We are a research group studying how a small fixed-wing drone can land on a perch as a bird does. We need an electric variable-sweep aircraft, and a mount that holds the same airframe in our wind tunnel.

1. Ten sets a year, crash spares included. Middle price: cheap repair matters more than finish.
2. Both wings sweep together in flight, from 20 degrees aft to 30 forward, in under half a second.
3. Roll control must still work near and past the stall with the wings forward.
4. Span at most 1.7 m, length at most 1.1 m, flying mass at most 1.5 kg. Stall at 10 m/s or less, wings unswept.
5. Each wing carries 16 N of lift (2.5 g at 1.3 kg) at any sweep.
6. It flies on our 11.1 V packs (105 x 34 x 25 mm, XT60 plug), changed without tools. Propulsion draws at most 180 W, at up to 12,000 rpm.
7. The nose meets the perch and carries the airspeed probe, so nothing may spin there.
8. It carries our autopilot, 82 x 50 x 16 mm, protected from vibration.
9. If a wing is struck, a cheap part should give way first. It must be replaceable in the field without cutting the airframe.
10. An arming switch is reachable from outside, and loss of radio cuts the throttle.
11. In the tunnel, pitch is set remotely from level to at least 25 degrees nose-up under full wing load. The pitch axis is at least 400 mm above the floor.
12. The mount stands on our six-axis load cell: 62 mm square, 72 high, three M5 threads 12 deep on a 48 mm circle in each end. The floor has four M6 threads on an 84 mm square.

The maker is a prototype shop with machining, sheet metal, moulding, printing, welding, wood and foam work, and outside suppliers for castings, coatings, springs and electronics.

# The design

The wing joint comes first, because it must carry lift while it moves. I place each wing's 16 N at 250 mm outboard of its pivot, so each joint sees 16 x 0.25 = 4 N m. The aircraft is a foam glider with the motor behind the wing, which leaves the nose to the probe and the perch.

**A hinge that carries lift**

The simplest joint is a pivot with a thrust bearing above and below the wing root. With bearing tracks about 14 mm across, 4 N m becomes 4,000 / 14 = 286 N on one edge of a small bearing. I therefore extend the wing's root inboard of the pivot and put a ball bearing on it as a roller, centred 61.5 mm from the pivot, between two curved rails. The roller then carries 4,000 / 61.5 = 65 N and the pivot 81 N.

The pivots stand 170 mm apart between two plates, 200 x 25 x 2 mm. The pivot screw makes both plates share the 81 N. Each overhangs its plywood frame by about 56 mm, so it sees 40.5 x 56 / 16.7 = 136 MPa. I make them of 7075-T6, which yields near 500 MPa and leaves a margin of more than three.

The wing spar is a bought carbon tube, 6 x 4 mm. Where it leaves the last web of its plywood root box, it sees 16 x 208 / 17 = 196 MPa, about a fifth of the 1,000 or so that pultruded carbon stands in bending.

The rest of the wingbox is 3 mm plywood, laser-cut and glued. Plywood can be 0.2 mm off, and a stack of it would jam a roller that has 0.3 mm to each rail. So the rails seat on a 13.6 mm land in each end post, which alone sets the gap. A packer behind each rail is faced from 4 mm ply to bring rail, packer and two frames to 11.9 mm. The pivot tube is 0.4 mm short at each end, so the lock nut takes up the thrust bearings and does not bottom on the tube.

**One servo for two wings**

A servo for each wing would add some 58 g, and a failed one would leave the wings unequal. I use one servo and a common lever. A double horn of 25 mm radius drives the lever by two rods in push and pull. The lever's 50 mm arm drives both wing roots, 78.5 mm inboard of their pivots.

The weakest point of the travel is near zero sweep. There the servo's 2.4 N m stall torque gives 2.4 / 50 x 78.5 / 2 = 1.9 N m a wing, and its lasting 1.0 N m gives 0.79. If drag is a fifth of 16 N, it asks 3.2 x 0.25 = 0.8 N m. Swinging a 170 g wing through 50 degrees in half a second asks about 0.35 more. Against the drag the servo still runs at about 1 - 0.8 / 1.9 = 58% of its speed, but run-up and friction come on top, so the loaded time is not yet shown. Holding against full load is only for moments.

The servo turns about 82 degrees for the full sweep: 82 / 430 = 0.19 s unloaded. The plastic horn is the part meant to break. A magnetic hatch uncovers it, and with the wings forward a key reaches all three of its screws. Its rod nuts are trapped in pockets, so no spanner is needed behind it.

**Roll past the stall**

An aileron pushed down on a wing near its stall makes that wing stall sooner. I turn the whole outer wing about the spar line instead, by 30 degrees either way, so a tip can be set nose-down into clean air.

The tip has 28% of the panel's area and so about 4.5 N of lift, centred some 28 mm behind its axis: 0.13 N m. Its servo works a 21 mm horn from a 14 mm arm, which turns a lasting 0.2 N m into 0.3. Two small ball bearings in an aluminium sleeve run on a 4 mm carbon axle.

**Foam, cabin and wiring**

Moulded foam would need a tool for each shape, which ten sets a year will not repay. I route the foam from block, with the fuselage split on its centre plane so that both halves are open to the cutter. The wings are pocketed under a cover to save mass. Brackets and plates are laser-cut, the canopy is formed PETG, and the lever hubs and motor liner are printed PA12.

The motor is a 1,300 rpm/V outrunner. At 11.1 V it would turn 14,400 rpm unloaded, which leaves room for 12,000 under a 7 x 5 inch propeller. It sits on an aluminium disc and draws out aft after two radial screws.

The five servos can draw 3 + 2 x 1.4 + 2 x 0.7 = 7.2 A. They have their own 6 V, 8 A regulator and a small distribution board, so this current stays out of the autopilot. The tail servos sit in the cabin and push steel wires through nylon tubes. Each tip servo's lead makes a slack loop across the sweep axis, so sweeping bends it without pulling.

**Holding the nose up in the tunnel**

With the wings forward, 32 N acts about 125 mm ahead of the pitch axis: 4.1 N m with the small offset in height. A servo on the axis itself would stall at 3.5 N m. I put the servo at the strut's foot, with a 25 mm crank and a rod to the cradle's tail. The worst point is near 20 degrees: 4.1 / 0.065 = 63 N in the rod, on an effective crank of 22 mm, is 1.4 N m against 1.5 lasting.

At 32 degrees the rod is pushed with about 105 N. A bare M3 rod, 247 mm between its balls, would buckle near 50 N. A 5 x 3.2 mm aluminium tube glued over it brings that to about 340 N.

The cradle grips the aircraft by a threaded rod through its front fuselage pin, with two lashings to hold it on foam saddles. Dowels at both ends of the strut fix the heading on the load cell.

**Assembly and service**

The servo goes into the left side plate and the lever between the two plates, and the wingbox grows upward on them. The spar boxes slide in before the upper plate closes it. The fuselage halves then close round the mechanism, and tail, wings and tips follow. The battery leaves through the magnetic canopy. The halves and wings are glued, which saves weight, but a failed sweep servo means cutting foam. Cheap repair matters more, so before release the servo must be made removable without cutting.

**Check against the brief**

- Sweep range: met by the mechanism, 20 aft to 30 forward, with at least 1.2 mm between roller and post at each end; forward sweep in flight, to be tested. Time: 0.19 s unloaded; loaded, to be tested.
- Roll past the stall: to be tested.
- Span: met, 1.52 m of 1.7 at its widest, near 13 degrees forward. Length: met, 0.97 m of 1.1.
- Mass: the budget is 1.3 kg, but only with foam near 35 g a litre. A dense grade of 150 g a litre brings about 1.7 kg and misses. The foam must be weighed before it is cut, and refused above 50 g a litre, which gives 1.3 + 0.4 x 15 / 115 = 1.35 kg. The finished aircraft is still to be weighed.
- Stall: with 0.26 m² and a lift coefficient of 1, 9.0 m/s at 1.3 kg and 9.1 at the foam limit's 1.35 kg; at 1.7 kg it is 10.2 and misses. To be tested.
- Wing load: to be tested. Spar and plates hold by calculation; rails, root boxes and glued joints are to be proof-loaded. At 1.35 kg the same 16 N is only 2.4 g, and at 1.7 kg 1.9 g.
- Propulsion: 16 A x 11.1 V = 178 W of the 180 allowed, but a fresh pack's 12.6 V makes it 202 W and misses. Before release the autopilot must cap the throttle at 180 W. That is still above the motor's 170 W rating, so full power is for bursts. 12,000 rpm is to be tested.
- Battery: met, the 34 mm wide pack lies in a 36 mm bay and lifts out by hand. Clear nose: met, the propeller turns 185 mm behind the wing pivots. Arming switch: met, its button stands proud of the left side. Vibration at the autopilot, which rests on 2 mm foam pads: to be tested. Throttle cut on radio loss: to be tested.
- Horn replaceable through the hatch: its screws can be reached, but passing a new horn in is to be tested. That it breaks first: to be tested.
- Tunnel pitch: the linkage covers 0 to 32 degrees. Holding it under full wing load is not shown: drag of a fifth of the lift, 60 mm above the axis, adds 6.4 x 0.06 = 0.4 N m and brings the servo from 1.4 N m to its lasting 1.5, with nothing left for friction. A stronger rig servo must be fitted before release, and then tested. The crank reaches dead centre at 34, so the control must stop short of it. Axis height: met, 445 mm against 400. Load cell and floor patterns: met, with three M5 screws on a 48 mm circle at each end, 8 mm into the threads, and four 6.6 mm holes on an 84 mm square.
- Cost: not costed.

One weakness remains in flight. I estimate that the aircraft becomes neutral in pitch at 8 to 10 degrees of forward sweep, so beyond that the autopilot must hold the nose. If it fails, the aircraft can fall on someone, so before release the autopilot must be set to allow no forward sweep in flight until tunnel measurements show that the elevator has enough moment at 30. Even then it may fly with its wings forward only where nobody is below. The model has none of the changes due before release: its sweep servo still cannot be removed without cutting foam, its rig servo is still the 3.5 N m one, and it still lacks the autopilot's limits on forward sweep and throttle.

design.py (build123d, millimetres) builds the pieces and their assembly, and ends with product, the parts list, where each made piece names the folder of its shop programs. Its other words: bodies: what moves as one, the first standing still; joins: how the copies of a body hold; joints: a tree, each at 0 in the pose drawn; loops: pins that close a linkage; couples: gears, screws, belts and cables; cables: drawn only; order: each copy with the way it comes from, and how far; show: about six seconds of the product at work; stands: false if it is held, hung or bolted down; mounted: what a wall, door or bench holds; yearly: how many are made in a year; spec: the ratings, loads, sizes and flows of such a product; drives: what moves each axis. Part 1 of 4:

FILE: design.py
"""Variable-sweep perching aircraft on its wind-tunnel mount.

A foam pusher glider whose wings swing from 20 degrees aft to 30 forward on one servo, and whose tips turn about the spar.
"""
import math
from functools import cache

from build123d import *


# ---------------------------------------------------------------- sizes
RIGHT, LEFT = SIDES = (-1, 1)
PITCH, PITCH_RANGE = 26, (0, 32)  # nose up, on the mount
SWEEP, SWEEP_RANGE = 30, (-20, 30)  # forward
INCIDENCE = 3  # of the wingbox in the fuselage
TIP_THROW = 30
ELEVATOR_THROW, RUDDER_THROW = 10, 20
PLY, CARBON = 3, 2
SLOT_PLAY, GLUE_PLAY, LEAD_IN = 0.15, 0.04, 0.3

# Fuselage: x forward from the wing pivots. Rows: x, half width, keel, crown, widest line, fullness above and below it.
HULL = [
    (-569, 12, -70, -38, -53, 2.6, 2.4), (-555, 15, -82, -37, -55, 2.6, 2.3), (-535, 16, -89, -37, -57, 2.6, 2.1),
    (-505, 16, -84, -39, -58, 2.6, 2.3), (-470, 16, -81, -42, -60, 2.5, 2.5), (-400, 18, -85, -44, -63, 2.4, 2.5),
    (-300, 21, -90, -45, -66, 2.4, 2.6), (-212, 26, -94, -45, -68, 2.4, 2.7), (-186, 29, -95, -39, -66, 2.3, 2.7),
    (-171, 31, -96, -17, -64, 2.2, 2.8), (-160, 33, -96, 22, -62, 2, 2.8), (-138, 37, -97, 38, -60, 2, 2.9),
    (-95, 42, -97, 40, -55, 2.3, 3), (-45, 44, -97, 40, -52, 2.6, 3), (30, 44, -97, 41, -52, 2.6, 3),
    (80, 44, -97, 41, -52, 2.4, 3), (118, 44, -97, 30, -52, 2.3, 2.9), (158, 43, -97, 11, -52, 2.3, 2.8),
    (200, 41, -96, -6, -52, 2.3, 2.6), (250, 37, -93, -17, -54, 2.3, 2.4), (290, 31, -88, -26, -56, 2.2, 2.2),
    (322, 23, -80, -36, -58, 2, 2), (343, 13, -71, -46, -58, 2, 2), (351, 6, -64, -53, -58, 2, 2), (353, 2, -60, -56, -58, 2, 2),
]
POD_AT, POD_TILT = (-158, 0, 47), 8  # middle of the motor pod's mouth
POD = [(0, 20), (20, 22), (45, 20), (66, 13), (80, 3)]  # forward from the mouth, radius
POD_BLEND, POD_BORE, POD_BORE_DEPTH, MOTOR_SEAT = 7, 33, 34, 22
LINER_BORE, LINER_STEP, LINER_BOSS, LINER_KEY = 30.4, (27, 2), (8, 20), (7.6, 1.5)  # step: bore, length; boss: diameter, reach; key: width, height
MOUNT, MOUNT_NOTCH = (30, 6), (8, 7)  # diameter, thickness; the notches' width and depth
BAY = 26.5  # half width of the wingbox bay and the cabin; the side plates are glued to its walls
FLOOR_Z, SUMP_Z = -82, -88
GUIDE_POSTS = [(48, 62, -66, 12.5), (-72, -58, -69, 14)]  # of foam, under the guide tubes: aft and front end, top, distance from the centre plane
POST_STEPS = [[(aft, floor), (aft, top), (front, top), (front, floor)] for (aft, front, top, _), floor in zip([*GUIDE_POSTS, GUIDE_POSTS[1]], (FLOOR_Z, FLOOR_Z, SUMP_Z))]
# Rooms in each half: depth from the centre plane, corner radius, outline.
ROOMS = [
    (BAY, 6, [(-128, FLOOR_Z), *POST_STEPS[1], *POST_STEPS[0], (202, FLOOR_Z), (202, -26), (175, -18), (160, 0), (88, 12), (-60, 12), (-128, -14)]),  # bay and cabin
    (22, 6, [(10, SUMP_Z), *POST_STEPS[2][::-1], (-140, SUMP_Z), (-184, -79), (-184, -56), (-168, -30), (-162, -12), (-135, 4), (-90, 16), (10, 20)]),  # lever and horn
    *((depth, 4, [(aft - 12, floor), (front + 12, floor), (front + 12, top + 6), (aft - 12, top + 6)]) for (aft, front, top, depth), floor in zip(GUIDE_POSTS, (FLOOR_Z, SUMP_Z))),
    (18, 6, [(120, FLOOR_Z), (262, FLOOR_Z), (304, -73), (304, -44), (235, -30), (201, -21), (201, 10), (120, 10)]),  # battery
    (24, 6, [(190, -76), (262, -72), (262, -42), (235, -34), (190, -32)]),  # beside the battery, for cooling air
    (15, 6, [(32, 0), (82, 0), (82, 27), (32, 27)]),  # satellite receiver
    (15, 6, [(-196, -84), (-290, -79), (-290, -55), (-196, -53)]),  # boom, between its webs
    (10, 6, [(-302, -80), (-470, -72), (-470, -49.5), (-302, -52)]),
    (6, 4, [(-124, 46), (-124, 28), (-100, 10), (50, 10), (50, 32), (-78, 31), (-62, 52), (-76, 56), (-98, 40)]),  # motor leads and cooling inlet
    (4, 3, [(213, -32), (223, -32), (223, 0), (213, 0)]),  # pitot hoses
]
WING_WINDOW = [(-123, -17), (-49, -17), (-49, -23), (-10, -23), (-8, -32), (8, -32), (10, -23), (46, -23), (46, -12), (62, -10), (62, 12), (37, 15), (37, 26), (-49, 26), (-49, 15), (-123, -4)]
# The push wires run in tubes, elevator on the right and rudder on the left: corners of the way behind the servo arm (x, distance from the centre plane, z)
PUSH_WIRE, GUIDE_TUBE, GUIDE_BEND, GUIDE_START, GUIDE_GROOVE = 1.2, (3.2, 1.6), 250, 66, 3.1
GUIDES = {RIGHT: [(-120, 21, -78), (-250, 9, -68), (-375, 6, -63.5), (-446, 16, -65)],
          LEFT: [(-120, 21, -78), (-250, 9, -70), (-350, 5, -73.5), (-429, 16, -57.5)]}
GUIDE_WEBS, GUIDE_RELIEF = [(-180, -208), (-286, -306)], (10, 7)  # the grooves across the boom's webs; width of the wider cut over them, and their depth under it
GUIDE_EXITS = {RIGHT: (-386, -412, -463), LEFT: (-378, -395, -443)}  # the groove in the boom's wall begins, breaks through, and ends
# The hatch uncovers the horn's three screws with the wings forward
HATCH = [(-56, -27), (-16, -27), (-4, -40), (-4, -73), (-50, -73), (-50, -52), (-56, -44)]
HATCH_OPENING = [(-54, -29), (-38, -29), (-6, -52), (-6, -71), (-26, -71), (-54, -42)]
HATCH_SEAT, HATCH_MAGNETS, HATCH_PLAY = 35, [(-20, -33.5), (-42, -66)], 0.3
RIM_AT, RIM_SLOPE = (92, 0, -24), 7  # rear end of the canopy's rim
HATCH_NOTCH_AT, HATCH_NOTCH = (-27, -73), (14, 7)  # for a fingernail
CANOPY_WALL, CANOPY_FRAME_WIDTH = 0.7, 12
CANOPY_KEY_X, CANOPY_KEY_WIDTH = (86, 108), 35.4
CATCHES, CATCH, CATCH_SHEET = [(22, 32.5), (60, 30.5)], (16, 9, 8), 0.5  # the magnets' places
MAGNET = (6, 3)
PITOT_BLOCK_AT, PITOT_BLOCK, PITOT_Z, PITOT_D, PITOT_X = (248, -9), (40, 34, 10), 2, 4, (224, 311)
TIE_HOLE, TIE_BUSH = (68, -23), (8, 4, 16)
SWITCH_AT, SWITCH_D, SWITCH_BODY, SWITCH_SEAT = (186, -42), 8, 12, 32  # its button stands proud of the skin

# Wings: u forward from the spar, s outboard from the pivot. Rows: s, leading edge, trailing edge, rise of the underside, thickness.
PIVOT_Y, JOINT_S, JOINT_GAP, ROOT_S = 85, 415, 1, -20
TIP_S = JOINT_S + JOINT_GAP
WING = [(ROOT_S, 80, -128, 0, 27), (JOINT_S, 50, -133, 0, 24)]
TIP = [(TIP_S, 50, -133, 0, 24), (465, 42, -133, 0, 22), (512, 23, -134, 6, 19), (555, -4, -138, 21, 15),
       (595, -38, -144, 40, 12), (628, -72, -151, 57, 9), (650, -100, -153, 68, 6), (661, -124, -148, 73, 4)]
# The aerofoil, from the front of its flat underside round the nose: parts of the chord and of the thickness.
FOIL = [(0.24, 0), (0.12, 0.02), (0.05, 0.07), (0.015, 0.15), (0, 0.29), (0.015, 0.46), (0.05, 0.62), (0.12, 0.81),
        (0.22, 0.95), (0.34, 1), (0.5, 0.93), (0.7, 0.65), (0.85, 0.36), (1, 0)]
TRAILING_EDGE = 1.8
ROOT_CUT = [(40, ROOT_S), (90, 8)]  # clears the fuselage at full forward sweep
SPAR_D, AXLE_D, SPAR_END, AXLE_S = 6, 4, 412, (372, 462)
COVER_FRONT, COVER_REAR, COVER_ROOT, COVER_END, COVER_THICK = (44, 23), -102, (-26, -12), 402, 2.5
LEAD_U, LEAD_GROOVE = -14, 8
LEAD_LOOP_Z = -50  # the tip lead's slack loop crosses the sweep axis here, under the pivot screw
BAY_SPANS, SPAR_RIB = [(55, 155), (160, 260), (265, 364)], 8
NOSE_BAYS, NOSE_BAY_DEPTH = (34, 28, 21), 18.5  # front edges
WING_BAYS = [(-32, -6, 50), *((-SPAR_RIB, *ends) for ends in BAY_SPANS), (-60, 369, 396)]  # front edge, inner and outer end
BAY_STEPS, BAY_CORNER = [(-32, 20), (-52, 17), (-72, 13), (-96, 7.5)], 5.5  # rear edge and depth
TIP_SERVO_AT, TIP_HORN_R, TIP_WIRE_D, TIP_WIRE_BEND, TIP_WIRE_LEG = (-32, 395, 1), 21, 1.5, 2, 5.5
TIP_BEARING, SLEEVE_D, SLEEVE_L, TIP_COLLAR = (4, 8, 3), 11, 40, (10, 7)  # MR84
SLEEVE_S = TIP_S - CARBON
RACE_D = 5.2  # a shoulder that bears on the tip bearing's inner ring alone

# Tail. Rows: span, leading edge, trailing edge, thickness.
TAIL_Z, TAIL_THICK, HINGE_X, HINGE_GAP, BEVEL = -51, 8, -571, 2.2, 20
FIN_ROOT = TAIL_Z + TAIL_THICK / 2
TAILPLANE = [(0, -484, -618, 8), (100, -492, -618, 8), (170, -510, -618, 8), (210, -535, -616, 7), (232, -565, -612, 6), (241, -586, -606, 4)]
FIN = [(FIN_ROOT, -460, -610, 8), (-10, -476, -608, 8), (65, -499, -602, 8), (95, -519, -599, 7), (113, -545, -597, 6), (122, -574, -596, 4)]
TAIL_FLAT = (0.25, 0.84)  # the parallel part of the chord
ELEVATOR_SPAN, RUDDER_Z, END_GAP = 170, (-32, 102), 1.5
ELEVATOR_HINGES, RUDDER_HINGES = (-135, -50, 50, 135), (2, 56)
LEAF = (10, 10, 1)  # reach from the pin, width, thickness
ELEVATOR_HORN_Y, RUDDER_HORN_Z, HORN_REACH = -23, -18, 17

# Wingbox: x forward, z up from the middle between the pivots.
WINGBOX_PLATE = (200, 25)
PIVOT_TUBE, PIVOT_BORE, THRUST = (10, 6), 10.1, (10, 18, 5.5)  # F10-18M
# The pivot tube ends within a ring outside each plate, short of the washers, so that the lock nut draws the plates onto the thrust bearings.
PIVOT_RING, TUBE_END_PLAY = (10, 16, 1), 0.4  # DIN 988; the play is at each end of the tube
ROLLER, ROLLER_R, ROLLER_PLAY = (6, 13, 5), 59, 0.3  # 686; the play is to each rail
RAIL_R, RAIL_ENDS, RAIL_Z = (56, 65), (-37.5, 27.5), ROLLER[1] / 2 + ROLLER_PLAY
PLY_SCATTER = 0.2  # a sheet may be so much thicker or thinner
PACKER, PACKER_STOCK = 2.9, 4  # behind each rail: its thickness beside true 3 mm ply, and the sheet that it is faced from
BOX_Z = RAIL_Z + PACKER + 3 * PLY
FRONT_WALL, REAR_CAP_X, POST_WIDTH = (13, 20), -29, 11
SPAR_BOX, SPAR_BOX_Z = (26, -50, 45), BOX_Z - THRUST[2]  # width, inner and outer end; half height
WEBS, WEB_TAB, WEB_TAB_U = (-45, -9, 9, 40), 4, 6
SHEAR_WEBS = [(3.5,), (6.5,), (3.5, 6.5)]  # ahead of the spar, in the root, pivot and outer bay
FORK_R, FORK_DISC, FORK_TAB, LINK_R = 66, 16, 6, 78.5
SIDE_Y, SHAFT_Z, LEVER_X, SERVO_X, PINS = 23.5, -50, -118, -31, (-90, -60, 15)
SIDE_PLATE = [(-128, -60), (22, -60), (22, -BOX_Z), (-30, -BOX_Z), (-128, -41)]
SIDE_WINDOW = [(-44, -54), (6, -54), (6, -30), (-44, -42)]
SIDE_TABS, SIDE_TAB, TAB_PAD = (-16.5, 16.5), 7, 3  # they reach up through the two lower rail frames
HORN_KEY_HOLE = 7  # for the horn's upper screw
TIE_DEPTH, FINGERS, FINGER = 22, (-25, -35), 5
PIN_D, PIN_BORE, PIN_L = 6, 4.2, 80
LEVER_BEARING = (6, 10, 3)  # MF106
LEVER_TOP, HORN_R, WING_ROD_Y, HUB_SCREW_R, HUB_ARM = 50, 25, 7, 9.5, 15
BALL_W, BALL_D, EYE = 9, 7, (11, 4.5, 22)  # the eye: outside, thickness, reach
LEVER_Y = WING_ROD_Y + BALL_W / 2  # inner faces of the lever plates
WING_ROD, SERVO_ROD, PITCH_ROD = 90, 60, 225
PITCH_TUBE = (5, 3.2)  # over the pitch rod, which is pushed

# Standard servo, holes 48 x 10; micro servo. z from the lugs' seat toward the output.
SERVO, SERVO_OFFSET, SERVO_HOLES, SERVO_LUG, SPLINE = (40, 20), 10, (48, 10), 2.5, (5.9, 17.5)
LOW_PROFILE, FULL_HEIGHT = 20.5, 28  # under the lugs: the sweep servo and the rig servo
GROMMET = (5.6, 2.8, 0.5)  # in each lug hole: outside, the bore of its brass eyelet, height over the lug
SERVO_ARM_Z = SIDE_Y - BALL_W / 2  # the arm's outer face
MICRO, MICRO_BELOW, MICRO_OFFSET, MICRO_LUGS, MICRO_ARM_Z, MICRO_ARM = (23, 12), 16, 5.5, 32, 14.5, (11, 14)
TAIL_SERVO_AT = (86, -60)

# Motor and propeller: z aft from the motor's seat.
MOTOR, MOTOR_HOLES, MOTOR_SHAFT = (27.5, 28), (16, 19), (3.17, 41)
PROP_Z, PROP_HUB, PROP_D, PROP_PITCH, PROP_ANGLE = 45, (14, 8), 178, 127, 24
BLADE = [(5, 7.5, 4), (16, 12, 3), (30, 17, 2.4), (45, 19, 2), (62, 16, 1.6), (77, 11, 1.2), (86, 6, 0.9), (89, 3, 0.7)]  # radius, chord, thickness

# Cabin
TRAY_X, TRAY_Z, SHELF_X, SHELF_Z = (40, 126), -51, (40, 86), -18
SHELF_GROOVE, SHELF_EAR_X, SHELF_EAR = (3.1, 2.5), 52, (8, 0.6)  # the shelf slides out forward; its ears catch in the foam
AUTOPILOT, PAD = (82, 50, 16), (18, 40, 2)
BOARD, BOARD_HOLES, BOARD_SPACER = (44, 48, 1.6), (35, 39), 3
SERVO_SOCKETS, POWER_SOCKET, SIGNAL_SOCKET, SOCKET_HIGH = [(-8, y) for y in (-15, -7.5, 0, 7.5, 15)], (15, -7), (15, 7), 7  # elevator, right tip, sweep, left tip, rudder
BATTERY, BATTERY_X = (105, 34, 25), 207
BATTERY_SWING = (252, -5, 45)  # the centre and angle by which it is tipped out through the cabin's mouth

# Tunnel mount
BASE, BASE_HOLES = (100, 100, 8), 84
CELL, CELL_CIRCLE, CELL_WINDOW = (62, 72), 48, (26, 32, 4)
CELL_PLUG_AT, CELL_PLUG_L = (-16, -44, 47), 80
TOP_PLATE, TOP_PLATE_X = (82, 64, 8), -6
STRUT_D, STRUT_L, STRUT_THREAD = 16, 274, 16
DOWEL, DOWEL_R, DOWEL_PROUD, DOWEL_FIT = (2.5, 10), 5.5, 3, 0.02  # two at each end of the strut set the aircraft's heading on the balance
DOWEL_SEATS = (DOWEL[0] + DOWEL_FIT, 2.6)  # in plate and yoke: one is reamed, the other is drilled and has room for the error in their distance
STRUT_Z = BASE[2] + CELL[1] + TOP_PLATE[2]
YOKE_SHEET, YOKE_WIDTH, YOKE_Y, YOKE_REACH, YOKE_CORNER = 4, 28, 54.5, 83, 10  # y: inner faces
TRUNNION_Z, BUSH_D, YOKE_PLAY = -60, 6, 0.6  # in the fuselage; the play is on each face of the yoke's arms
CRADLE_SHEET, CRADLE_Y, CRADLE_Z, CRADLE_X, CRADLE_WIDTH, CHEEK = 3, 50, -112, (-110, 96), 56, (30, -27)
LUG_AT, LUG_WIDTH, CRADLE_NECK, CORD_NOTCH = (-102, -124), 16, -88, -76
SADDLES, SADDLE = (-62, 68), (50, 10)
LOCK_EAR, LOCK_FLANGE, LOCK_ROD = 7.5, (8, 1.5), 120  # a rod through the front fuselage pin, with a sleeve in each cheek, fixes the aircraft in the cradle
# The rig's crank nears its dead centre as the nose rises, and reaches it at 34 degrees of pitch. 4.1 N m about the trunnions ask 1.4 N m of the servo at most.
RIG_SERVO_AT, RIG_ARM, RIG_ARM_DROOP = (-72, 114), 25, 42
RIG_BLOCK, RIG_BLOCK_X, RIG_BLOCK_SCREWS, RIG_BLOCK_THREAD = (30, 6), (-92, 0), (-40, -8), 10  # height round the servo, thickness
CORD, REAR_CORD_TOP = 1.4, (-184, -38)
TEST_LOOP_Y = 70  # the test lead's slack loop crosses the pitch axis here, outside the port trunnion
CLIP, CLIP_EYE = (10, 1), (6, 3.8, 4)  # the foot's side and thickness; the eye's outside, bore and length
CRADLE_CLIP = (46, 8, 140)  # place and heading under the cradle
YOKE_CLIP_X, YOKE_CLIP_Y, YOKE_CLIP_DROP = -7, 38, 36  # one lies under the yoke, one on its arm so far below the trunnion


# ---------------------------------------------------------------- frames and linkages
def point(frame, x=0, y=0, z=0):
    return (frame * Pos(x, y, z)).position


def way(frame, x=0, y=0, z=0):
    return (point(frame, x, y, z) - frame.position).normalized()


def solve(miss, low, high):
    """The value between low and high at which miss changes its sign."""
    for _ in range(50):
        middle = (low + high) / 2
        low, high = (middle, high) if (miss(middle) > 0) == (miss(low) > 0) else (low, middle)
    return low


def along(start, end, axis):
    """A frame at start, x toward end, z as near to axis as it can be."""
    x = (end - start).normalized()
    return Plane(start, x, axis - x * axis.dot(x)).location


UPRIGHT = Rot(90, 0, 0)  # stands a flat piece on edge: its y goes up, its z to starboard
FLIP = Rot(180, 0, 0)
TRUNNION = Pos(0, 0, STRUT_Z + STRUT_L + YOKE_REACH)
AIR = TRUNNION * Rot(0, -PITCH, 0) * Pos(0, 0, -TRUNNION_Z)
BOX = AIR * Rot(0, -INCIDENCE, 0)
RIM = Pos(RIM_AT) * Rot(0, -RIM_SLOPE, 0)
POD_AXIS = Pos(POD_AT) * Rot(0, POD_TILT, 0)
MOTOR_AT = AIR * POD_AXIS * Pos(MOTOR_SEAT, 0, 0) * Rot(0, -90, 0)
MOUNT_SCREWS = [MOTOR_AT * Pos(0, side * LINER_BOSS[1], -MOUNT[1] / 2) * Rot(-90 * side, 0, 0) for side in SIDES]
STATOR = Rot(0, 0, 45)
LOCK_AT = point(Rot(0, -INCIDENCE, 0), PINS[-1], 0, SHAFT_Z)
LOCKS = [AIR * Pos(LOCK_AT) * Rot(-90 * side, 0, 0) * Pos(0, 0, PIN_L / 2) for side in SIDES]


def wing_frame(side, sweep=SWEEP):
    return BOX * Pos(0, side * PIVOT_Y, 0) * Rot(0, 0, -side * sweep)


def lever_frame(angle, x=LEVER_X):
    return BOX * Pos(x, 0, SHAFT_Z) * UPRIGHT * Rot(0, 0, angle)


def wing_rod_length(sweep, angle):
    return (point(wing_frame(LEFT, sweep), y=-LINK_R) - point(lever_frame(angle), 0, LEVER_TOP, -WING_ROD_Y)).length


def lever_angle(sweep):
    """How far the lever's top leans aft; it stands upright with the wings unswept."""
    return solve(lambda angle: wing_rod_length(sweep, angle) - wing_rod_length(0, 0), -60, 70)


LEVER, HORN = lever_frame(lever_angle(SWEEP)), lever_frame(lever_angle(SWEEP), SERVO_X)
SWEEP_SERVO = BOX * Pos(SERVO_X, SIDE_Y, SHAFT_Z) * UPRIGHT
PANEL = {side: wing_frame(side) for side in SIDES}
SPAR = {side: PANEL[side] * Rot(0, 0, 90 - 90 * side) for side in SIDES}  # y outboard
OUTBOARD = {side: SPAR[side] * Rot(-90, 0, 0) for side in SIDES}  # z outboard, y down
FORK = {side: SPAR[side] * Pos(0, -LINK_R, 0) for side in SIDES}
TIP_SERVO = {side: PANEL[side] * Pos(TIP_SERVO_AT[0], side * TIP_SERVO_AT[1], TIP_SERVO_AT[2]) * Plane((0, 0, 0), x_dir=(-1, 0, 0), z_dir=(0, side, 0)).location for side in SIDES}
TIP_WIRE_S = (TIP_SERVO_AT[1] + MICRO_ARM_Z + SLEEVE_S) / 2
TIP_WIRE_ENDS = {side: (point(PANEL[side], TIP_SERVO_AT[0], side * TIP_WIRE_S, TIP_SERVO_AT[2] + MICRO_ARM[1]), point(PANEL[side], 0, side * TIP_WIRE_S, TIP_HORN_R)) for side in SIDES}
TIP_WIRE_L = math.hypot(TIP_SERVO_AT[0], TIP_HORN_R - TIP_SERVO_AT[2] - MICRO_ARM[1])
TAIL_SERVO = {side: AIR * Pos(TAIL_SERVO_AT[0], side * BAY, TAIL_SERVO_AT[1]) * Rot(90 * side, 0, 0) for side in SIDES}
# Hinge lines: x forward, z out of the face that carries hinges and horn.
ELEVATOR_FACE = AIR * Pos(HINGE_X, 0, TAIL_Z - TAIL_THICK / 2) * FLIP
RUDDER_FACE = AIR * Pos(HINGE_X, TAIL_THICK / 2, 0) * Rot(-90, 0, 0)
HINGES = [*(ELEVATOR_FACE * Pos(0, -y, -LEAF[2] / 2) for y in ELEVATOR_HINGES), *(RUDDER_FACE * Pos(0, -z, -LEAF[2] / 2) for z in RUDDER_HINGES)]
TAIL_HORNS = [ELEVATOR_FACE * Pos(0, -ELEVATOR_HORN_Y, 0), RUDDER_FACE * Pos(0, -RUDDER_HORN_Z, 0)]
RIG_SERVO = Pos(RIG_SERVO_AT[0], SIDE_Y, RIG_SERVO_AT[1]) * UPRIGHT
LUG = AIR * Pos(LUG_AT[0], 0, LUG_AT[1]) * UPRIGHT


def rig_arm_frame(droop):
    return Pos(RIG_SERVO_AT[0], 0, RIG_SERVO_AT[1]) * UPRIGHT * Rot(0, 0, 90 + droop)


def rig_arm_droop(pitch):
    lug = point(TRUNNION * Rot(0, -pitch, 0), LUG_AT[0], 0, LUG_AT[1] - TRUNNION_Z)
    length = (LUG.position - point(rig_arm_frame(RIG_ARM_DROOP), y=RIG_ARM)).length
    return solve(lambda droop: (lug - point(rig_arm_frame(droop), y=RIG_ARM)).length - length, -80, 75)


RIG_HORN = rig_arm_frame(RIG_ARM_DROOP)
# The two balls of each rod, z along their screws: right and left wing rod, upper and lower servo rod, pitch rod.
RODS = [
    *((LEVER * Pos(0, LEVER_TOP, -side * WING_ROD_Y), FORK[side]) for side in SIDES),
    *((HORN * Pos(0, r, 0), LEVER * Pos(0, r, 0)) for r in (HORN_R, -HORN_R)),
    (RIG_HORN * Pos(0, RIG_ARM, 0), LUG),
]
BALLS = [ball for rod in RODS for ball in rod]
EYES = [along(ball.position, other.position, way(ball, z=1)) for rod in RODS for ball, other in (rod, rod[::-1])]
ROD_PLACES = [EYES[2 * k] * Pos(((a.position - b.position).length + length) / 2, 0, 0) * Rot(0, 90, 0)
              for k, ((a, b), length) in enumerate(zip(RODS, (WING_ROD, WING_ROD, SERVO_ROD, SERVO_ROD, PITCH_ROD)))]
SERVO_SCREWS = [(SERVO_OFFSET + i * SERVO_HOLES[0] / 2, j * SERVO_HOLES[1] / 2) for i in SIDES for j in SIDES]
MOTOR_SCREWS = [(i * MOTOR_HOLES[0] / 2, 0) for i in SIDES] + [(0, i * MOTOR_HOLES[1] / 2) for i in SIDES]
DOWELS = [(0, side * DOWEL_R) for side in SIDES]
PITCH_TUBE_L = round((RODS[4][0].position - LUG.position).length - 2 * EYE[2] - 0.2, 1)
CELL_SCREWS = [(place.position.X, place.position.Y) for place in PolarLocations(CELL_CIRCLE / 2, 3, 60)]
BOARD_SCREWS = [(i * BOARD_HOLES[0] / 2, j * BOARD_HOLES[1] / 2) for i in SIDES for j in SIDES]
SHELF = AIR * Pos(sum(SHELF_X) / 2, 0, SHELF_Z)
BOARD_AT = SHELF * Pos(0, 0, PLY + BOARD_SPACER)
TRAY = AIR * Pos(sum(TRAY_X) / 2, 0, TRAY_Z)
POSTS = [BOX * Pos(0, side * PIVOT_Y, 0) * Rot(0, 0, side * end) * Pos(0, -side * sum(RAIL_R) / 2, 0) * Plane((0, 0, 0), x_dir=(0, 1, 0), z_dir=(math.copysign(1, end), 0, 0)).location
         for end in RAIL_ENDS for side in SIDES]
RAILS = [BOX * (Pos(0, 0, z) if side == LEFT else Pos(0, 0, z + PLY) * FLIP) for z in (-RAIL_Z - PLY, RAIL_Z) for side in SIDES]
PACKERS = [BOX * (Pos(0, 0, z) if side == LEFT else Pos(0, 0, z + PACKER) * FLIP) for z in (-RAIL_Z - PLY - PACKER, RAIL_Z + PLY) for side in SIDES]
HUBS = {side: LEVER * Rot(0, 90 + 90 * side, 0) * Pos(0, 0, LEVER_Y + CARBON) for side in SIDES}  # z outboard
LEVER_BEARINGS = [BOX * Pos(LEVER_X, side * SIDE_Y, SHAFT_Z) * Rot(-90 * side, 0, 0) for side in SIDES]
TRUNNIONS = [AIR * Pos(0, side * (CRADLE_Y + CRADLE_SHEET), TRUNNION_Z) * Rot(-90 * side, 0, 0) for side in SIDES]
# The test lead's clips, x along the lead: under the cradle, on the yoke's port arm, under the yoke.
CLIPS = [AIR * Pos(*CRADLE_CLIP[:2], CRADLE_Z - CRADLE_SHEET) * Rot(0, 0, CRADLE_CLIP[2]) * FLIP,
         TRUNNION * Plane((YOKE_CLIP_X, YOKE_Y + YOKE_SHEET, -YOKE_CLIP_DROP), x_dir=(0, 0, -1), z_dir=(0, 1, 0)).location,
         Plane((YOKE_CLIP_X, YOKE_CLIP_Y, STRUT_Z + STRUT_L), x_dir=(0, -1, 0), z_dir=(0, 0, -1)).location]
HATCH_MAGNET_AT = [BOX * Pos(x, -HATCH_SEAT, z) * UPRIGHT for x, z in HATCH_MAGNETS]
BASED = (Align.CENTER, Align.CENTER, Align.MIN)
HUNG = (Align.CENTER, Align.CENTER, Align.MAX)
THROUGH = 60


def on_wall(side, x, z, wall=BAY):
    """On the cabin's wall, z pointing inward."""
    return AIR * Pos(x, side * wall, z) * Rot(90 * side, 0, 0)


PUSH_START = (TAIL_SERVO_AT[0], BAY - MICRO_ARM_Z + 0.9, TAIL_SERVO_AT[1] - MICRO_ARM[0])  # in the servo's arm


@cache
def guide_line(side):
    arm, *corners = [Vector(x, side * y, z) for x, y, z in (PUSH_START, *GUIDES[side])]
    mouth = arm + (corners[0] - arm) * ((GUIDE_START - arm.X) / (corners[0].X - arm.X))
    with BuildLine(mode=Mode.PRIVATE) as line:
        FilletPolyline(mouth, *corners, radius=GUIDE_BEND)
    return line.wire()


def on_guide(side, x):
    """The middle of a guide tube at x; past the tube's end, of its wire."""
    line = guide_line(side)
    if x < (line @ 1).X:
        return line @ 1 + (line % 1) * ((x - (line @ 1).X) / (line % 1).X)
    return line @ solve(lambda t: (line @ t).X - x, 0, 1)


# ---------------------------------------------------------------- sections and outlines
def eased(rows, count):
    """Rows at even steps, on curves that pass through the given ones and never overshoot them."""
    steps = [math.hypot(b[0] - a[0], max(abs(v - u) for u, v in zip(a[1:4], b[1:4]))) for a, b in zip(rows, rows[1:])]
    rates = [[(v - u) / h for u, v in zip(a, b)] for a, b, h in zip(rows, rows[1:], steps)]
    slopes = [rates[0], *([2 * p * q / (p + q) if p * q > 0 else 0 for p, q in zip(a, b)] for a, b in zip(rates, rates[1:])), rates[-1]]
    out = []
    for i in range(count):
        s, k = i * sum(steps) / (count - 1), 0
        while k < len(steps) - 1 and s > steps[k]:
            s, k = s - steps[k], k + 1
        t, h = s / steps[k], steps[k]
        out.append([(1 + 2 * t) * (1 - t) ** 2 * a + t * (1 - t) ** 2 * h * p + t * t * (3 - 2 * t) * b + t * t * (t - 1) * h * q
                    for a, b, p, q in zip(rows[k], rows[k + 1], slopes[k], slopes[k + 1])])
    return out


HULL_FRAMES, HULL_LINES = eased(HULL, 60), eased(HULL, 1200)


def hull_row(x):
    return min(HULL_LINES, key=lambda row: abs(row[0] - x))


def hull_point(row, turn):
    """On the port side of a hull section; turn runs from -90 at the keel to 90 at the crown, and on down to starboard."""
    x, half, keel, crown, widest, above, below = row
    c, s = math.cos(math.radians(turn)), math.sin(math.radians(turn))
    full, reach = (above, crown - widest) if s > 0 else (below, widest - keel)
    r = (abs(c) ** full + abs(s) ** full) ** (-1 / full)
    return Vector(x, half * r * c, widest + reach * r * s)


def thinned(row, wall):
    x, half, keel, crown, *rest = row
    return (x, half - wall, keel, crown - 1.05 * wall, *rest)


def half_width(x, z, wall=0):
    _, half, keel, crown, widest, above, below = thinned(hull_row(x), wall)
    full, reach = (above, crown - widest) if z > widest else (below, widest - keel)
    return half * max(1 - (abs(z - widest) / reach) ** full, 0) ** (1 / full)


def hull_section(row, first, last):
    """Half of a hull section, from one turn to the other, closed by a straight line."""
    turns = [first + (last - first) * k / 16 for k in range(17)]
    points = [hull_point(row, turn) for turn in turns]
    ways = [(hull_point(row, turn + 0.01) - hull_point(row, turn - 0.01)) * ((last - first) / 16 / 0.02) for turn in (first, last)]
    return Face(Wire([Edge.make_spline(points, ways, parameters=list(range(17)), scale=False), Edge.make_line(points[-1], points[0])]))


@cache
def hull(side):
    return loft([hull_section(row, -90, 90 if side == LEFT else -270) for row in HULL_FRAMES], mode=Mode.PRIVATE)


def wing_section(row, side):
    s, nose, tail, rise, thick = row
    chord, edge = nose - tail, min(TRAILING_EDGE, 0.4 * thick)
    top = min(range(len(FOIL)), key=lambda k: FOIL[k][0])
    points = [Vector(nose - f * chord, side * s, rise - SPAR_BOX_Z + h * thick + (k > top) * (1 - h) * f * edge) for k, (f, h) in enumerate(FOIL)]
    steps = [0.0]
    for a, b in zip(FOIL, FOIL[1:]):
        steps.append(steps[-1] + math.hypot(b[0] - a[0], (b[1] - a[1]) / 8) ** 0.5)
    ways = [Vector((points[1].X - points[0].X) / steps[1], 0, 0), (points[-1] - points[-2]) / (steps[-1] - steps[-2])]
    heel = Vector(tail, side * s, rise - SPAR_BOX_Z)
    return Face(Wire([Edge.make_spline(points, ways, parameters=steps, scale=False), Edge.make_line(points[-1], heel), Edge.make_line(heel, points[0])]))


def tail_section(row):
    """A round nose, parallel flanks and a wedge."""
    span, nose, tail, thick = row
    chord = nose - tail
    at = lambda f, h: Vector(nose - f * chord, span, h)
    front = [at(f, h * thick / 2) for f, h in ((TAIL_FLAT[0], 1), (0.1, 0.88), (0.025, 0.52), (0, 0), (0.025, -0.52), (0.1, -0.88), (TAIL_FLAT[0], -1))]
    rear = [front[-1], at(TAIL_FLAT[1], -thick / 2), at(1, -TRAILING_EDGE / 2), at(1, TRAILING_EDGE / 2), at(TAIL_FLAT[1], thick / 2), front[0]]
    curve = Edge.make_spline(front, [Vector(chord * 0.09, 0, 0), Vector(-chord * 0.09, 0, 0)], parameters=[0, 2, 3.4, 4.3, 5.2, 6.6, 8.6], scale=False)
    return Face(Wire([curve, *(Edge.make_line(a, b) for a, b in zip(rear, rear[1:]))]))


def outline(points, radius=0):
    with BuildSketch(mode=Mode.PRIVATE) as sketch:
        with BuildLine():
            FilletPolyline(*points, radius=radius, close=True) if radius else Polyline(*points, close=True)
        make_face()
    face = sketch.face()
    return face if face.normal_at().Z > 0 else -face


def span(x0, x1, y0, y1, radius=0):
    return outline([(x0, y0), (x1, y0), (x1, y1), (x0, y1)], radius)


def taper(r0, r1, length):
    """Two circles on the y axis and the straight flanks between them."""
    sin = (r0 - r1) / length
    cos = math.sqrt(1 - sin * sin)
    with BuildSketch(mode=Mode.PRIVATE) as sketch:
        with BuildLine():
            ThreePointArc((-r0 * cos, r0 * sin), (0, -r0), (r0 * cos, r0 * sin))
            Line((r0 * cos, r0 * sin), (r1 * cos, length + r1 * sin))
            ThreePointArc((r1 * cos, length + r1 * sin), (0, length + r1), (-r1 * cos, length + r1 * sin))
            Line((-r1 * cos, length + r1 * sin), (-r0 * cos, r0 * sin))
        make_face()
    return sketch.face()


def turned(points):
    """The solid that an outline of (radius, z) sweeps about the z axis."""
    with BuildPart(mode=Mode.PRIVATE) as part:
        with BuildSketch(Plane.XZ):
            add(outline(points))
        revolve(axis=Axis.Z)
    return part.part


def ring(bore, outside, length, z=0):
    return turned([(bore / 2, z), (outside / 2, z), (outside / 2, z + length), (bore / 2, z + length)])


def holes(places, d):
    with Locations(*places):
        Circle(d / 2, mode=Mode.SUBTRACT)


# ---------------------------------------------------------------- fuselage
BOX_SIDE = Plane(Rot(0, -INCIDENCE, 0) * Plane.XZ.location)
RIM_SIDE = Plane(RIM * Plane.XZ.location)
MAGNET_HOLE = MAGNET[0] + 0.1


def guide_slot(side, x0, x1, width):
    """Along a guide tube, seen from the side."""
    a, b = on_guide(side, x0), on_guide(side, x1)
    with BuildSketch(mode=Mode.PRIVATE) as slot:
        with Locations(((a.X + b.X) / 2, (a.Z + b.Z) / 2)):
            SlotCenterToCenter(math.hypot(a.X - b.X, a.Z - b.Z), width, rotation=math.degrees(math.atan2(a.Z - b.Z, a.X - b.X)))
    return slot.face()


def fuselage_half(side):
    skin = hull(side)
    with BuildPart() as half:
        with BuildSketch(Plane(POD_AXIS * Plane.XZ.location)):
            with BuildLine():
                Spline(*POD)
                Polyline(POD[-1], (POD[-1][0], 0), (0, 0), POD[0])
            make_face()
        pod_axis = Axis(POD_AT, way(POD_AXIS, x=-side))
        revolve(axis=pod_axis, revolution_arc=180)
        add(skin)
        fillet(half.edges(Select.NEW).filter_by(lambda edge: abs((edge @ 0.5).Y) > 1), POD_BLEND)
        with BuildSketch(Plane(POD_AXIS)):
            with BuildLine():
                Polyline((POD_BORE_DEPTH + POD_BORE / 2, 0), (-10, 0), (-10, -side * POD_BORE / 2), (POD_BORE_DEPTH, -side * POD_BORE / 2))
                RadiusArc((POD_BORE_DEPTH, -side * POD_BORE / 2), (POD_BORE_DEPTH + POD_BORE / 2, 0), -side * POD_BORE / 2)
            make_face()
        revolve(axis=pod_axis, mode=Mode.SUBTRACT)
        for depth, radius, points in ROOMS:
            with BuildSketch(Plane.XZ):
                add(outline(points, radius))
            extrude(amount=depth, both=True, mode=Mode.SUBTRACT)
        groove, slot, end = GUIDE_EXITS[side]
        for ends in (*((front + 2, aft - 2) for aft, front, *_ in GUIDE_POSTS), *GUIDE_WEBS, (groove, slot - 4)):  # seats of the guide tube
            depth = round(max(abs(on_guide(side, x).Y) for x in ends) + GUIDE_TUBE[0] / 2, 1)
            for width, floor in ((GUIDE_GROOVE, depth), *[(GUIDE_RELIEF[0], depth - GUIDE_RELIEF[1])] * (ends in GUIDE_WEBS)):
                with BuildSketch(Plane.XZ):
                    add(guide_slot(side, *ends, width))
                extrude(amount=floor, both=True, mode=Mode.SUBTRACT)
        with BuildSketch(Plane.XZ):  # groove for the shelf, and the recess for its ear
            add(span(SHELF_X[0] - 1.7, RIM_AT[0] + 10, SHELF_Z + (PLY - SHELF_GROOVE[0]) / 2, SHELF_Z + (PLY + SHELF_GROOVE[0]) / 2, 1.52))
        extrude(amount=BAY + SHELF_GROOVE[1], both=True, mode=Mode.SUBTRACT)
        with BuildSketch(Plane.XZ):
            with Locations((SHELF_EAR_X, SHELF_Z + PLY / 2)):
                Circle(SHELF_EAR[0] / 2 + 0.2)
        extrude(amount=BAY + SHELF_GROOVE[1] + 1, both=True, mode=Mode.SUBTRACT)
        with BuildSketch(Plane.XZ):  # seat of the pitot block
            with Locations(PITOT_BLOCK_AT):
                RectangleRounded(*PITOT_BLOCK[:2], 4)
        extrude(amount=PITOT_BLOCK[2] / 2, both=True, mode=Mode.SUBTRACT)
        with BuildSketch(Plane.XZ):  # groove for the fin
            add(span(HINGE_X - 10, FIN[0][1] + 3, FIN_ROOT, 0, 2.5))
            add(span(HINGE_X - 10, TAILPLANE[0][1] - 10, TAIL_Z, 0))
        extrude(amount=TAIL_THICK / 2, both=True, mode=Mode.SUBTRACT)
        with BuildSketch(Plane.XZ):  # tailplane, push wire, tail servo, lashing, the bosses of the motor's liner
            add(span(HINGE_X - 10, TAILPLANE[0][1] + 0.5, TAIL_Z - TAIL_THICK / 2, FIN_ROOT, 3.5))
            add(guide_slot(side, slot, end, GUIDE_GROOVE))
            with Locations((TAIL_SERVO_AT[0] + MICRO_OFFSET, TAIL_SERVO_AT[1])):
                RectangleRounded(MICRO[0] + 0.2, MICRO[1] + 0.2, 2.1)
            with Locations(TIE_HOLE):
                Circle(TIE_BUSH[0] / 2)
            boss = point(POD_AXIS, MOTOR_SEAT + MOUNT[1] / 2)
            with Locations((boss.X, boss.Z)):
                Circle(LINER_BOSS[0] / 2)
            if side == LEFT:
                with Locations(SWITCH_AT):
                    Circle(SWITCH_D / 2 + 0.05)
        extrude(amount=THROUGH, both=True, mode=Mode.SUBTRACT)
        with BuildSketch(RIM_SIDE):  # the canopy's seat, relieved in its corner, and the recess for its catches
            add(span(0, 150, 0, 90))
            with Locations((1.5, 1.5)):
                Circle(3.2)
            add([span(x - CATCH[0] / 2 - 4, x + CATCH[0] / 2 + 4, -CATCH_SHEET, 10, 4) for x, _ in CATCHES])
        extrude(amount=THROUGH, both=True, mode=Mode.SUBTRACT)
        with BuildSketch(BOX_SIDE):
            add(outline(WING_WINDOW, 2.5))
            with Locations(*[(x, SHAFT_Z) for x in PINS]):
                Circle(PIN_D / 2)
            if side == LEFT:
                with Locations((SERVO_X + SERVO_OFFSET + 2, SHAFT_Z)):  # the sweep servo with its lead
                    RectangleRounded(SERVO[0] + 6, SERVO[1] + 2, 3.2)
            else:
                add(outline(HATCH_OPENING, 4))
        extrude(amount=THROUGH, both=True, mode=Mode.SUBTRACT)
        with BuildSketch(BOX_SIDE):  # keeps the foam and its glue off the lever's bearing
            with Locations((LEVER_X, SHAFT_Z)):
                Circle(LEVER_BEARING[1] / 2 + 1)
        extrude(amount=BAY + 1.5, both=True, mode=Mode.SUBTRACT)
        if side == LEFT:
            with BuildSketch(BOX_SIDE):  # room for the servo's nuts
                with Locations((SERVO_X + SERVO_OFFSET, SHAFT_Z)):
                    RectangleRounded(SERVO_HOLES[0] + 9, SERVO_HOLES[1] + 9, 4)
            extrude(amount=BAY + 4.5, both=True, mode=Mode.SUBTRACT)
            with BuildSketch(Plane.XZ):  # seat of the arming switch
                with Locations(SWITCH_AT):
                    Circle(SWITCH_BODY / 2 + 0.2)
            extrude(amount=SWITCH_SEAT, both=True, mode=Mode.SUBTRACT)
        else:
            with BuildSketch(BOX_SIDE.offset(HATCH_SEAT)):
                add(outline(HATCH, 6))
            extrude(amount=THROUGH, mode=Mode.SUBTRACT)
            with BuildSketch(BOX_SIDE.offset(HATCH_SEAT)):
                with Locations(*HATCH_MAGNETS):
                    Circle(MAGNET_HOLE / 2)
            extrude(amount=-MAGNET[1], mode=Mode.SUBTRACT)
    return half.part


def make_right_fuselage_half():
    return fuselage_half(RIGHT)


def make_left_fuselage_half():
    return fuselage_half(LEFT)


def make_hatch():
    """Gives way to the sweep servo's horn, which breaks first when a wing is struck."""
    skin = hull(RIGHT)
    with BuildPart() as hatch:
        with BuildSketch(BOX_SIDE.offset(HATCH_SEAT)):
            add(outline(HATCH, 6))
            offset(amount=-HATCH_PLAY)
            with Locations(HATCH_NOTCH_AT):
                RectangleRounded(*HATCH_NOTCH, 2.5, mode=Mode.SUBTRACT)
        extrude(amount=THROUGH)
        add(skin, mode=Mode.INTERSECT)
        with BuildSketch(BOX_SIDE.offset(HATCH_SEAT)):
            with Locations(*HATCH_MAGNETS):
                Circle(MAGNET_HOLE / 2)
        extrude(amount=MAGNET[1], mode=Mode.SUBTRACT)
    return hatch.part


def canopy_sections(wall):
    """The top of the hull over the cabin, less a wall, seen from the rim."""
    rows = [row for row in HULL_FRAMES if RIM_AT[0] - 45 < row[0] < RIM_AT[0] + 160]
    return [RIM.inverse() * hull_section(thinned(row, wall), 0, 180) for row in rows]


def make_canopy():
    with BuildPart() as canopy:
        loft(canopy_sections(0))
        Box(200, 120, 100, align=(Align.MIN, Align.CENTER, Align.MIN), mode=Mode.INTERSECT)
        loft(canopy_sections(CANOPY_WALL), mode=Mode.SUBTRACT)
    return canopy.part


def make_canopy_frame():
    """A horseshoe, open aft, so that the canopy lifts off past the servo board's leads"""
    inside = lambda x: half_width(point(RIM, x, 0, PLY).X, point(RIM, x, 0, PLY).Z, CANOPY_WALL + 0.2)
    nose = solve(lambda x: inside(x) - 13, 50, 150)
    edge = [(x, inside(x)) for x in (1 + (nose - 1) * f for f in (0, 0.2, 0.4, 0.6, 0.75, 0.88, 1))]
    mouth = edge[1][1] - CANOPY_FRAME_WIDTH - 3
    window = [(-CANOPY_FRAME_WIDTH, mouth), (CATCHES[0][0] + 10, mouth), (edge[4][0], edge[4][1] - CANOPY_FRAME_WIDTH)]
    with BuildPart() as frame:
        with BuildSketch():
            with BuildLine():
                Spline(*edge)
                Spline(*[(x, -y) for x, y in edge])
                for x, y in (edge[0], edge[-1]):
                    Line((x, y), (x, -y))
            make_face()
            add(outline([*window, *[(x, -y) for x, y in window[::-1]]], 5), mode=Mode.SUBTRACT)
            holes([(x, side * y) for x, y in CATCHES for side in SIDES], MAGNET_HOLE)
        extrude(amount=PLY)
    return frame.part


def make_canopy_key():
    """Drops into the front of the cabin's mouth, so that the canopy can't slide off its magnets."""
    with BuildPart() as key:
        with BuildSketch():
            add(span(*CANOPY_KEY_X, -CANOPY_KEY_WIDTH / 2, CANOPY_KEY_WIDTH / 2, 3))
        extrude(amount=PLY)
    return key.part


def bent(points, sheet, radius):
    """The section of sheet whose one face runs through points, with the metal to the left of that way; radius is inside the bends."""
    ways = [(Vector(b) - Vector(a)).normalized() for a, b in zip(points, points[1:])]
    normals = [Vector(-w.Y, w.X) for w in ways]
    shifts = [normals[0], *(a + b for a, b in zip(normals, normals[1:])), normals[-1]]
    other = [Vector(p) + shift * sheet for p, shift in zip(points, shifts)]
    with BuildSketch(mode=Mode.PRIVATE) as sketch:
        add(outline([*points, *[(p.X, p.Y) for p in other[::-1]]]))
        for k in range(1, len(points) - 1):
            left = ways[k - 1].cross(ways[k]).Z > 0
            for corner, r in ((points[k], radius + sheet * left), (other[k], radius + sheet * (not left))):
                fillet(sketch.vertices().sort_by_distance(Vector(corner))[0], r)
    return sketch.face()


def make_canopy_catch():
    """Steel angle over the cabin's rim, for a magnet of the canopy."""
    length, top, down = CATCH
    with BuildPart() as catch:
        with BuildSketch(Plane.YZ):
            add(bent([(0, -down), (0, -CATCH_SHEET), (top, -CATCH_SHEET)], CATCH_SHEET, CATCH_SHEET))
        extrude(amount=length / 2, both=True)
    return catch.part


def make_pitot_block():
    with BuildPart() as block:
        with BuildSketch():
            RectangleRounded(*PITOT_BLOCK[:2], 4)
        extrude(amount=PITOT_BLOCK[2])
        with Locations((0, PITOT_Z - PITOT_BLOCK_AT[1], PITOT_BLOCK[2] / 2)):
            Cylinder(PITOT_D / 2 + 0.05, THROUGH, rotation=(0, 90, 0), mode=Mode.SUBTRACT)
    return block.part

def make_motor_liner():
    """Lines the pod's bore. Its bosses key it into the foam; the motor mount stops on its step, and two screws through the bosses hold it"""
    (step, land), (boss, reach), thick = LINER_STEP, LINER_BOSS, MOUNT[1]
    outside, bore = (POD_BORE - GLUE_PLAY) / 2, LINER_BORE / 2
    with BuildPart() as liner:
        with Locations((0, 0, -thick / 2)):
            Cylinder(boss / 2 - 0.02, 2 * reach, rotation=(90, 0, 0))
        Cylinder(bore + 0.5, 3 * thick, mode=Mode.SUBTRACT)
        with BuildSketch(Plane.XZ):
            add(outline([(step / 2, -thick - land), (outside, -thick - land), (outside, MOTOR_SEAT), (bore + LEAD_IN, MOTOR_SEAT),
                         (bore, MOTOR_SEAT - 1), (bore, -thick), (step / 2, -thick)]))
        revolve(axis=Axis.Z)
        with BuildSketch(Plane.XY.offset(-thick)):
            add(span(bore - LINER_KEY[1], bore + 0.3, -LINER_KEY[0] / 2, LINER_KEY[0] / 2))
        extrude(amount=thick)
        with Locations((0, 0, -thick / 2)):
            Cylinder(1.7, 2 * reach, rotation=(90, 0, 0), mode=Mode.SUBTRACT)
    return liner.part


MOUNT_HOLES, MOUNT_EYE, MOUNT_THREAD = [tuple(point(STATOR, *p))[:2] for p in MOTOR_SCREWS], 6.2, 8.5


def make_motor_mount():
    """Comes out aft with the motor on it. Cooling air passes its upper notch, which takes the liner's key, and the leads its lower one"""
    (d, thick), (width, depth) = MOUNT, MOUNT_NOTCH
    with BuildPart() as mount:
        with BuildSketch():
            Circle(d / 2)
            Circle(MOUNT_EYE / 2, mode=Mode.SUBTRACT)
            with GridLocations(d, 0, 2, 1):
                RectangleRounded(2 * depth, width, 3.5, mode=Mode.SUBTRACT)
            holes(MOUNT_HOLES, 3.2)
        extrude(amount=thick)
        with Locations(*[Pos(0, side * d / 2, thick / 2) * Rot(-90 * side, 0, 0) for side in SIDES]):
            Hole(1.5, MOUNT_THREAD)
            Hole(1.25, d / 2)
    return mount.part


def make_lashing_bush():
    outside, bore, length = TIE_BUSH
    return carbon_stock(outside, length, bore)


def guide_tube(side):
    line = guide_line(side)
    with BuildPart() as tube:
        with BuildSketch(Plane(line @ 0, z_dir=line % 0)):
            Circle(GUIDE_TUBE[0] / 2)
            Circle(GUIDE_TUBE[1] / 2, mode=Mode.SUBTRACT)
        sweep(path=line)
    return tube.part


def make_elevator_guide_tube():
    return guide_tube(RIGHT)


def make_rudder_guide_tube():
    return guide_tube(LEFT)


def make_tray():
    with BuildPart() as tray:
        with BuildSketch():
            RectangleRounded(TRAY_X[1] - TRAY_X[0], 2 * BAY, 2)
            RectangleRounded(34, 36, 5, mode=Mode.SUBTRACT)
        extrude(amount=PLY)
    return tray.part


def make_shelf():
    with BuildPart() as shelf:
        with BuildSketch():
            edge = BAY + SHELF_GROOVE[1] - 0.1
            RectangleRounded(SHELF_X[1] - SHELF_X[0], 2 * edge, 2)
            with Locations((SHELF_EAR_X - sum(SHELF_X) / 2, 0)):
                RectangleRounded(SHELF_EAR[0] - 1, 2 * (edge + 0.1 + SHELF_EAR[1]), 1.5)
            RectangleRounded(22, 40, 5, mode=Mode.SUBTRACT)
            holes(BOARD_SCREWS, 3.2)
        extrude(amount=PLY)
    return shelf.part


def make_damping_pad():
    with BuildPart() as pad:
        with BuildSketch():
            RectangleRounded(*PAD[:2], 2)
        extrude(amount=PAD[2])
    return pad.part


def make_servo_board():
    """Spreads the 6 V rail and the autopilot's pulses to the five servos"""
    with BuildPart() as board:
        with BuildSketch():
            RectangleRounded(*BOARD[:2], 2)
            holes(BOARD_SCREWS, 3.2)
        extrude(amount=BOARD[2])
    return board.part


# ---------------------------------------------------------------- wings
def plan(side, u0, u1, s0, s1, radius=0):
    return span(u0, u1, *sorted((side * s0, side * s1)), radius)


COVER_S = SPAR_BOX[2] + 4
COVER_Z = COVER_THICK - SPAR_BOX_Z


def cover_outline(side, play=0):
    (inner, outer), rear, (step, root) = COVER_FRONT, COVER_REAR, COVER_ROOT
    corners = [(inner - play, COVER_S + play), (outer - play, COVER_END - play), (rear + play, COVER_END - play),
               (rear + play, root + play), (step - play, root + play), (step - play, COVER_S + play)]
    return outline([(u, side * s) for u, s in corners], BAY_CORNER)


def wing(side):
    servo_u, servo_s, servo_z = TIP_SERVO_AT
    case_u = servo_u - MICRO_OFFSET
    with BuildPart() as panel:
        loft([wing_section(row, side) for row in WING], ruled=True)
        with BuildSketch():  # notch for the spar box, rounded in its corners, and the cut at the root
            add(plan(side, -SPAR_BOX[0] / 2, SPAR_BOX[0] / 2, ROOT_S - 10, SPAR_BOX[2], 3.2))
            (u0, s0), (u1, s1) = ROOT_CUT
            add(outline([(u0 - (u1 - u0), side * (s0 - (s1 - s0))), (u1, side * s1), (u1, side * (s0 - (s1 - s0)))]))
        extrude(amount=THROUGH, both=True, mode=Mode.SUBTRACT)
        for top, shape in (
            (COVER_Z, cover_outline(side)),  # seat of the spar cover
            *((depth - SPAR_BOX_Z, [plan(side, rear, front, *ends, BAY_CORNER) for front, *ends in WING_BAYS if front > rear]) for rear, depth in BAY_STEPS),
            (NOSE_BAY_DEPTH - SPAR_BOX_Z, [plan(side, SPAR_RIB, front, *ends, BAY_CORNER) for front, ends in zip(NOSE_BAYS, BAY_SPANS)]),
            (SPAR_D / 2, plan(side, -SPAR_D / 2 - 0.05, SPAR_D / 2 + 0.05, 0, JOINT_S + 5)),
            (-2, plan(side, LEAD_U - LEAD_GROOVE / 2, LEAD_U + LEAD_GROOVE / 2, ROOT_S + 45, servo_s - MICRO_BELOW, 3.5)),
        ):
            with BuildSketch(Plane.XY.offset(top)):
                add(shape)
            extrude(amount=-THROUGH, mode=Mode.SUBTRACT)
        for floor, shapes in (
            (servo_z - MICRO[1] / 2, [
                plan(side, case_u - MICRO[0] / 2 - 0.1, case_u + MICRO[0] / 2 + 0.1, servo_s - MICRO_BELOW - 3, JOINT_S + 5, 2.5),
                plan(side, case_u - MICRO_LUGS / 2 - 2.5, case_u + MICRO_LUGS / 2 + 2.5, servo_s, JOINT_S + 5, 2.5),
                plan(side, case_u, LEAD_U + 3, servo_s - MICRO_BELOW - 9, servo_s - MICRO_BELOW + 1, 2.5),  # the servo's lead
            ]),
            (-SLEEVE_D / 2 - 4.5, [plan(side, -24, 16, COVER_END + 4, JOINT_S + 5, 3.2)]),  # the tip's horn and wire
        ):
            with BuildSketch(Plane.XY.offset(floor)):
                add(shapes)
            extrude(amount=THROUGH, mode=Mode.SUBTRACT)
    return panel.part


def make_right_wing():
    return wing(RIGHT)


def make_left_wing():
    return wing(LEFT)


def spar_cover(side):
    """Closes the channel and the pockets, and holds the spar up in its groove."""
    with BuildPart() as cover:
        with BuildSketch(Plane.XY.offset(-SPAR_BOX_Z)):
            add(cover_outline(side, 0.25))
        extrude(amount=COVER_THICK)
        with BuildSketch(Plane.XY.offset(COVER_Z)):
            add(plan(side, 0.1 - SPAR_D / 2, SPAR_D / 2 - 0.1, COVER_S + 3, COVER_END - 3, 1))
        extrude(amount=-SPAR_D / 2 - COVER_Z)
    return cover.part


def make_right_spar_cover():
    return spar_cover(RIGHT)


def make_left_spar_cover():
    return spar_cover(LEFT)


TIP_BORE_END = AXLE_S[1] + 2
COLLAR_SCREW_S = SLEEVE_S + SLEEVE_L + TIP_COLLAR[1] / 2 + 0.25
KEY_HOLE, SOLE = 4, 0.5  # the sole is flush with the wing's flat underside


def tip(side):
    with BuildPart() as outer:
        loft([wing_section((s, nose, tail, rise - SOLE, thick + SOLE), side) for s, nose, tail, rise, thick in eased(TIP, 22)])
        split(bisect_by=Plane.XY.offset(-SPAR_BOX_Z))
        with Locations((0, side * TIP_BORE_END, 0)):
            Cylinder(SLEEVE_D / 2, THROUGH, rotation=(90 * side, 0, 0), align=BASED, mode=Mode.SUBTRACT)
        with Locations((0, side * COLLAR_SCREW_S, 0)):  # for the key to the collar
            Cylinder(KEY_HOLE / 2, THROUGH, align=HUNG, mode=Mode.SUBTRACT)
    return outer.part


def make_right_tip():
    return tip(RIGHT)


def make_left_tip():
    return tip(LEFT)


def carbon_stock(d, length, bore=0, play=GLUE_PLAY):
    with BuildPart() as stock:
        Cylinder((d - play) / 2, length, align=BASED)
        chamfer(stock.edges().filter_by(GeomType.CIRCLE), LEAD_IN)
        if bore:
            Cylinder(bore / 2, length, align=BASED, mode=Mode.SUBTRACT)
    return stock.part


SPAR_S = WEBS[2] - PLY / 2
ROOT_ROD_S = (-FORK_R - 2 * PLY, WEBS[1] + PLY / 2)


def make_spar():
    return carbon_stock(SPAR_D, SPAR_END - SPAR_S, AXLE_D, play=0)


def make_tip_axle():
    return carbon_stock(AXLE_D, AXLE_S[1] - AXLE_S[0])


def make_root_rod():
    return carbon_stock(ROLLER[0], ROOT_ROD_S[1] - ROOT_ROD_S[0])


def make_pivot_tube():
    return carbon_stock(PIVOT_TUBE[0], 2 * (WASHER_Z - TUBE_END_PLAY), PIVOT_TUBE[1])


def make_fuselage_pin():
    return carbon_stock(PIN_D, PIN_L, PIN_BORE)


def make_lever_shaft():
    return carbon_stock(LEVER_BEARING[0], 2 * (SIDE_Y + PLY))


SLEEVE_BORE = 6.8


def make_tip_sleeve():
    outside, seat, depth, edge = (SLEEVE_D - GLUE_PLAY) / 2, TIP_BEARING[1] / 2, TIP_BEARING[2], LEAD_IN
    end = [(SLEEVE_BORE / 2, depth), (seat, depth), (seat, edge), (seat + edge, 0), (outside - edge, 0), (outside, edge)]
    with BuildPart() as sleeve:
        with BuildSketch(Plane.XZ):
            add(outline(end + [(r, SLEEVE_L - z) for r, z in end[::-1]]))
        revolve(axis=Axis.Z)
    return sleeve.part


def make_tip_collar():
    (outside, length), bore = TIP_COLLAR, AXLE_D / 2
    with BuildPart() as collar:
        with BuildSketch(Plane.XZ):
            add(outline([(bore, 0), (RACE_D / 2, 0), (RACE_D / 2, 0.5), (outside / 2, 0.5), (outside / 2, length), (bore, length)]))
        revolve(axis=Axis.Z)
        with Locations((0, 0, COLLAR_SCREW_S - SLEEVE_S - SLEEVE_L)):
            Cylinder(1.5, outside, rotation=(-90, 0, 0), align=BASED, mode=Mode.SUBTRACT)
    return collar.part


def spacer(bore, outside, length):
    with BuildPart() as tube:
        Cylinder(outside / 2, length, align=BASED)
        Cylinder(bore / 2, length, align=BASED, mode=Mode.SUBTRACT)
    return tube.part


def make_tip_spacer():
    return spacer(AXLE_D, RACE_D, SLEEVE_S - SPAR_END)


def make_tip_horn():
    with BuildPart() as horn:
        with BuildSketch():
            add(taper(SLEEVE_D / 2 + 3, 3, TIP_HORN_R))
            holes([(0, 0)], SLEEVE_D)
            holes([(0, TIP_HORN_R)], TIP_WIRE_D + 0.1)
        extrude(amount=CARBON)
    return horn.part


def make_tip_wire():
    """Cranked: one leg in the servo's arm, one in the horn, the shank shut in between them."""
    with BuildPart() as wire:
        with BuildLine() as path:
            FilletPolyline((0, 0, -TIP_WIRE_LEG), (0, 0, 0), (TIP_WIRE_L, 0, 0), (TIP_WIRE_L, 0, TIP_WIRE_LEG), radius=TIP_WIRE_BEND)
        with BuildSketch(Plane.XY.offset(-TIP_WIRE_LEG)):
            Circle(TIP_WIRE_D / 2)
        sweep(path=path.wire())
    return wire.part


# ---------------------------------------------------------------- tail: x forward, y along the span, hinges on the -z face
TAILPLANE_FRAMES = eased([(-row[0], *row[1:]) for row in TAILPLANE[:0:-1]] + TAILPLANE, 45)
FIN_FRAMES = eased(FIN, 18)


def leaf_seats(places):
    with BuildSketch(mode=Mode.PRIVATE) as seats:
        with Locations(*[(HINGE_X, y) for y in places]):
            RectangleRounded(2 * LEAF[0] + 0.4, LEAF[1] + 0.4, 2.2)
    return Pos(0, 0, -TAIL_THICK / 2 + LEAF[2]) * seats.sketch
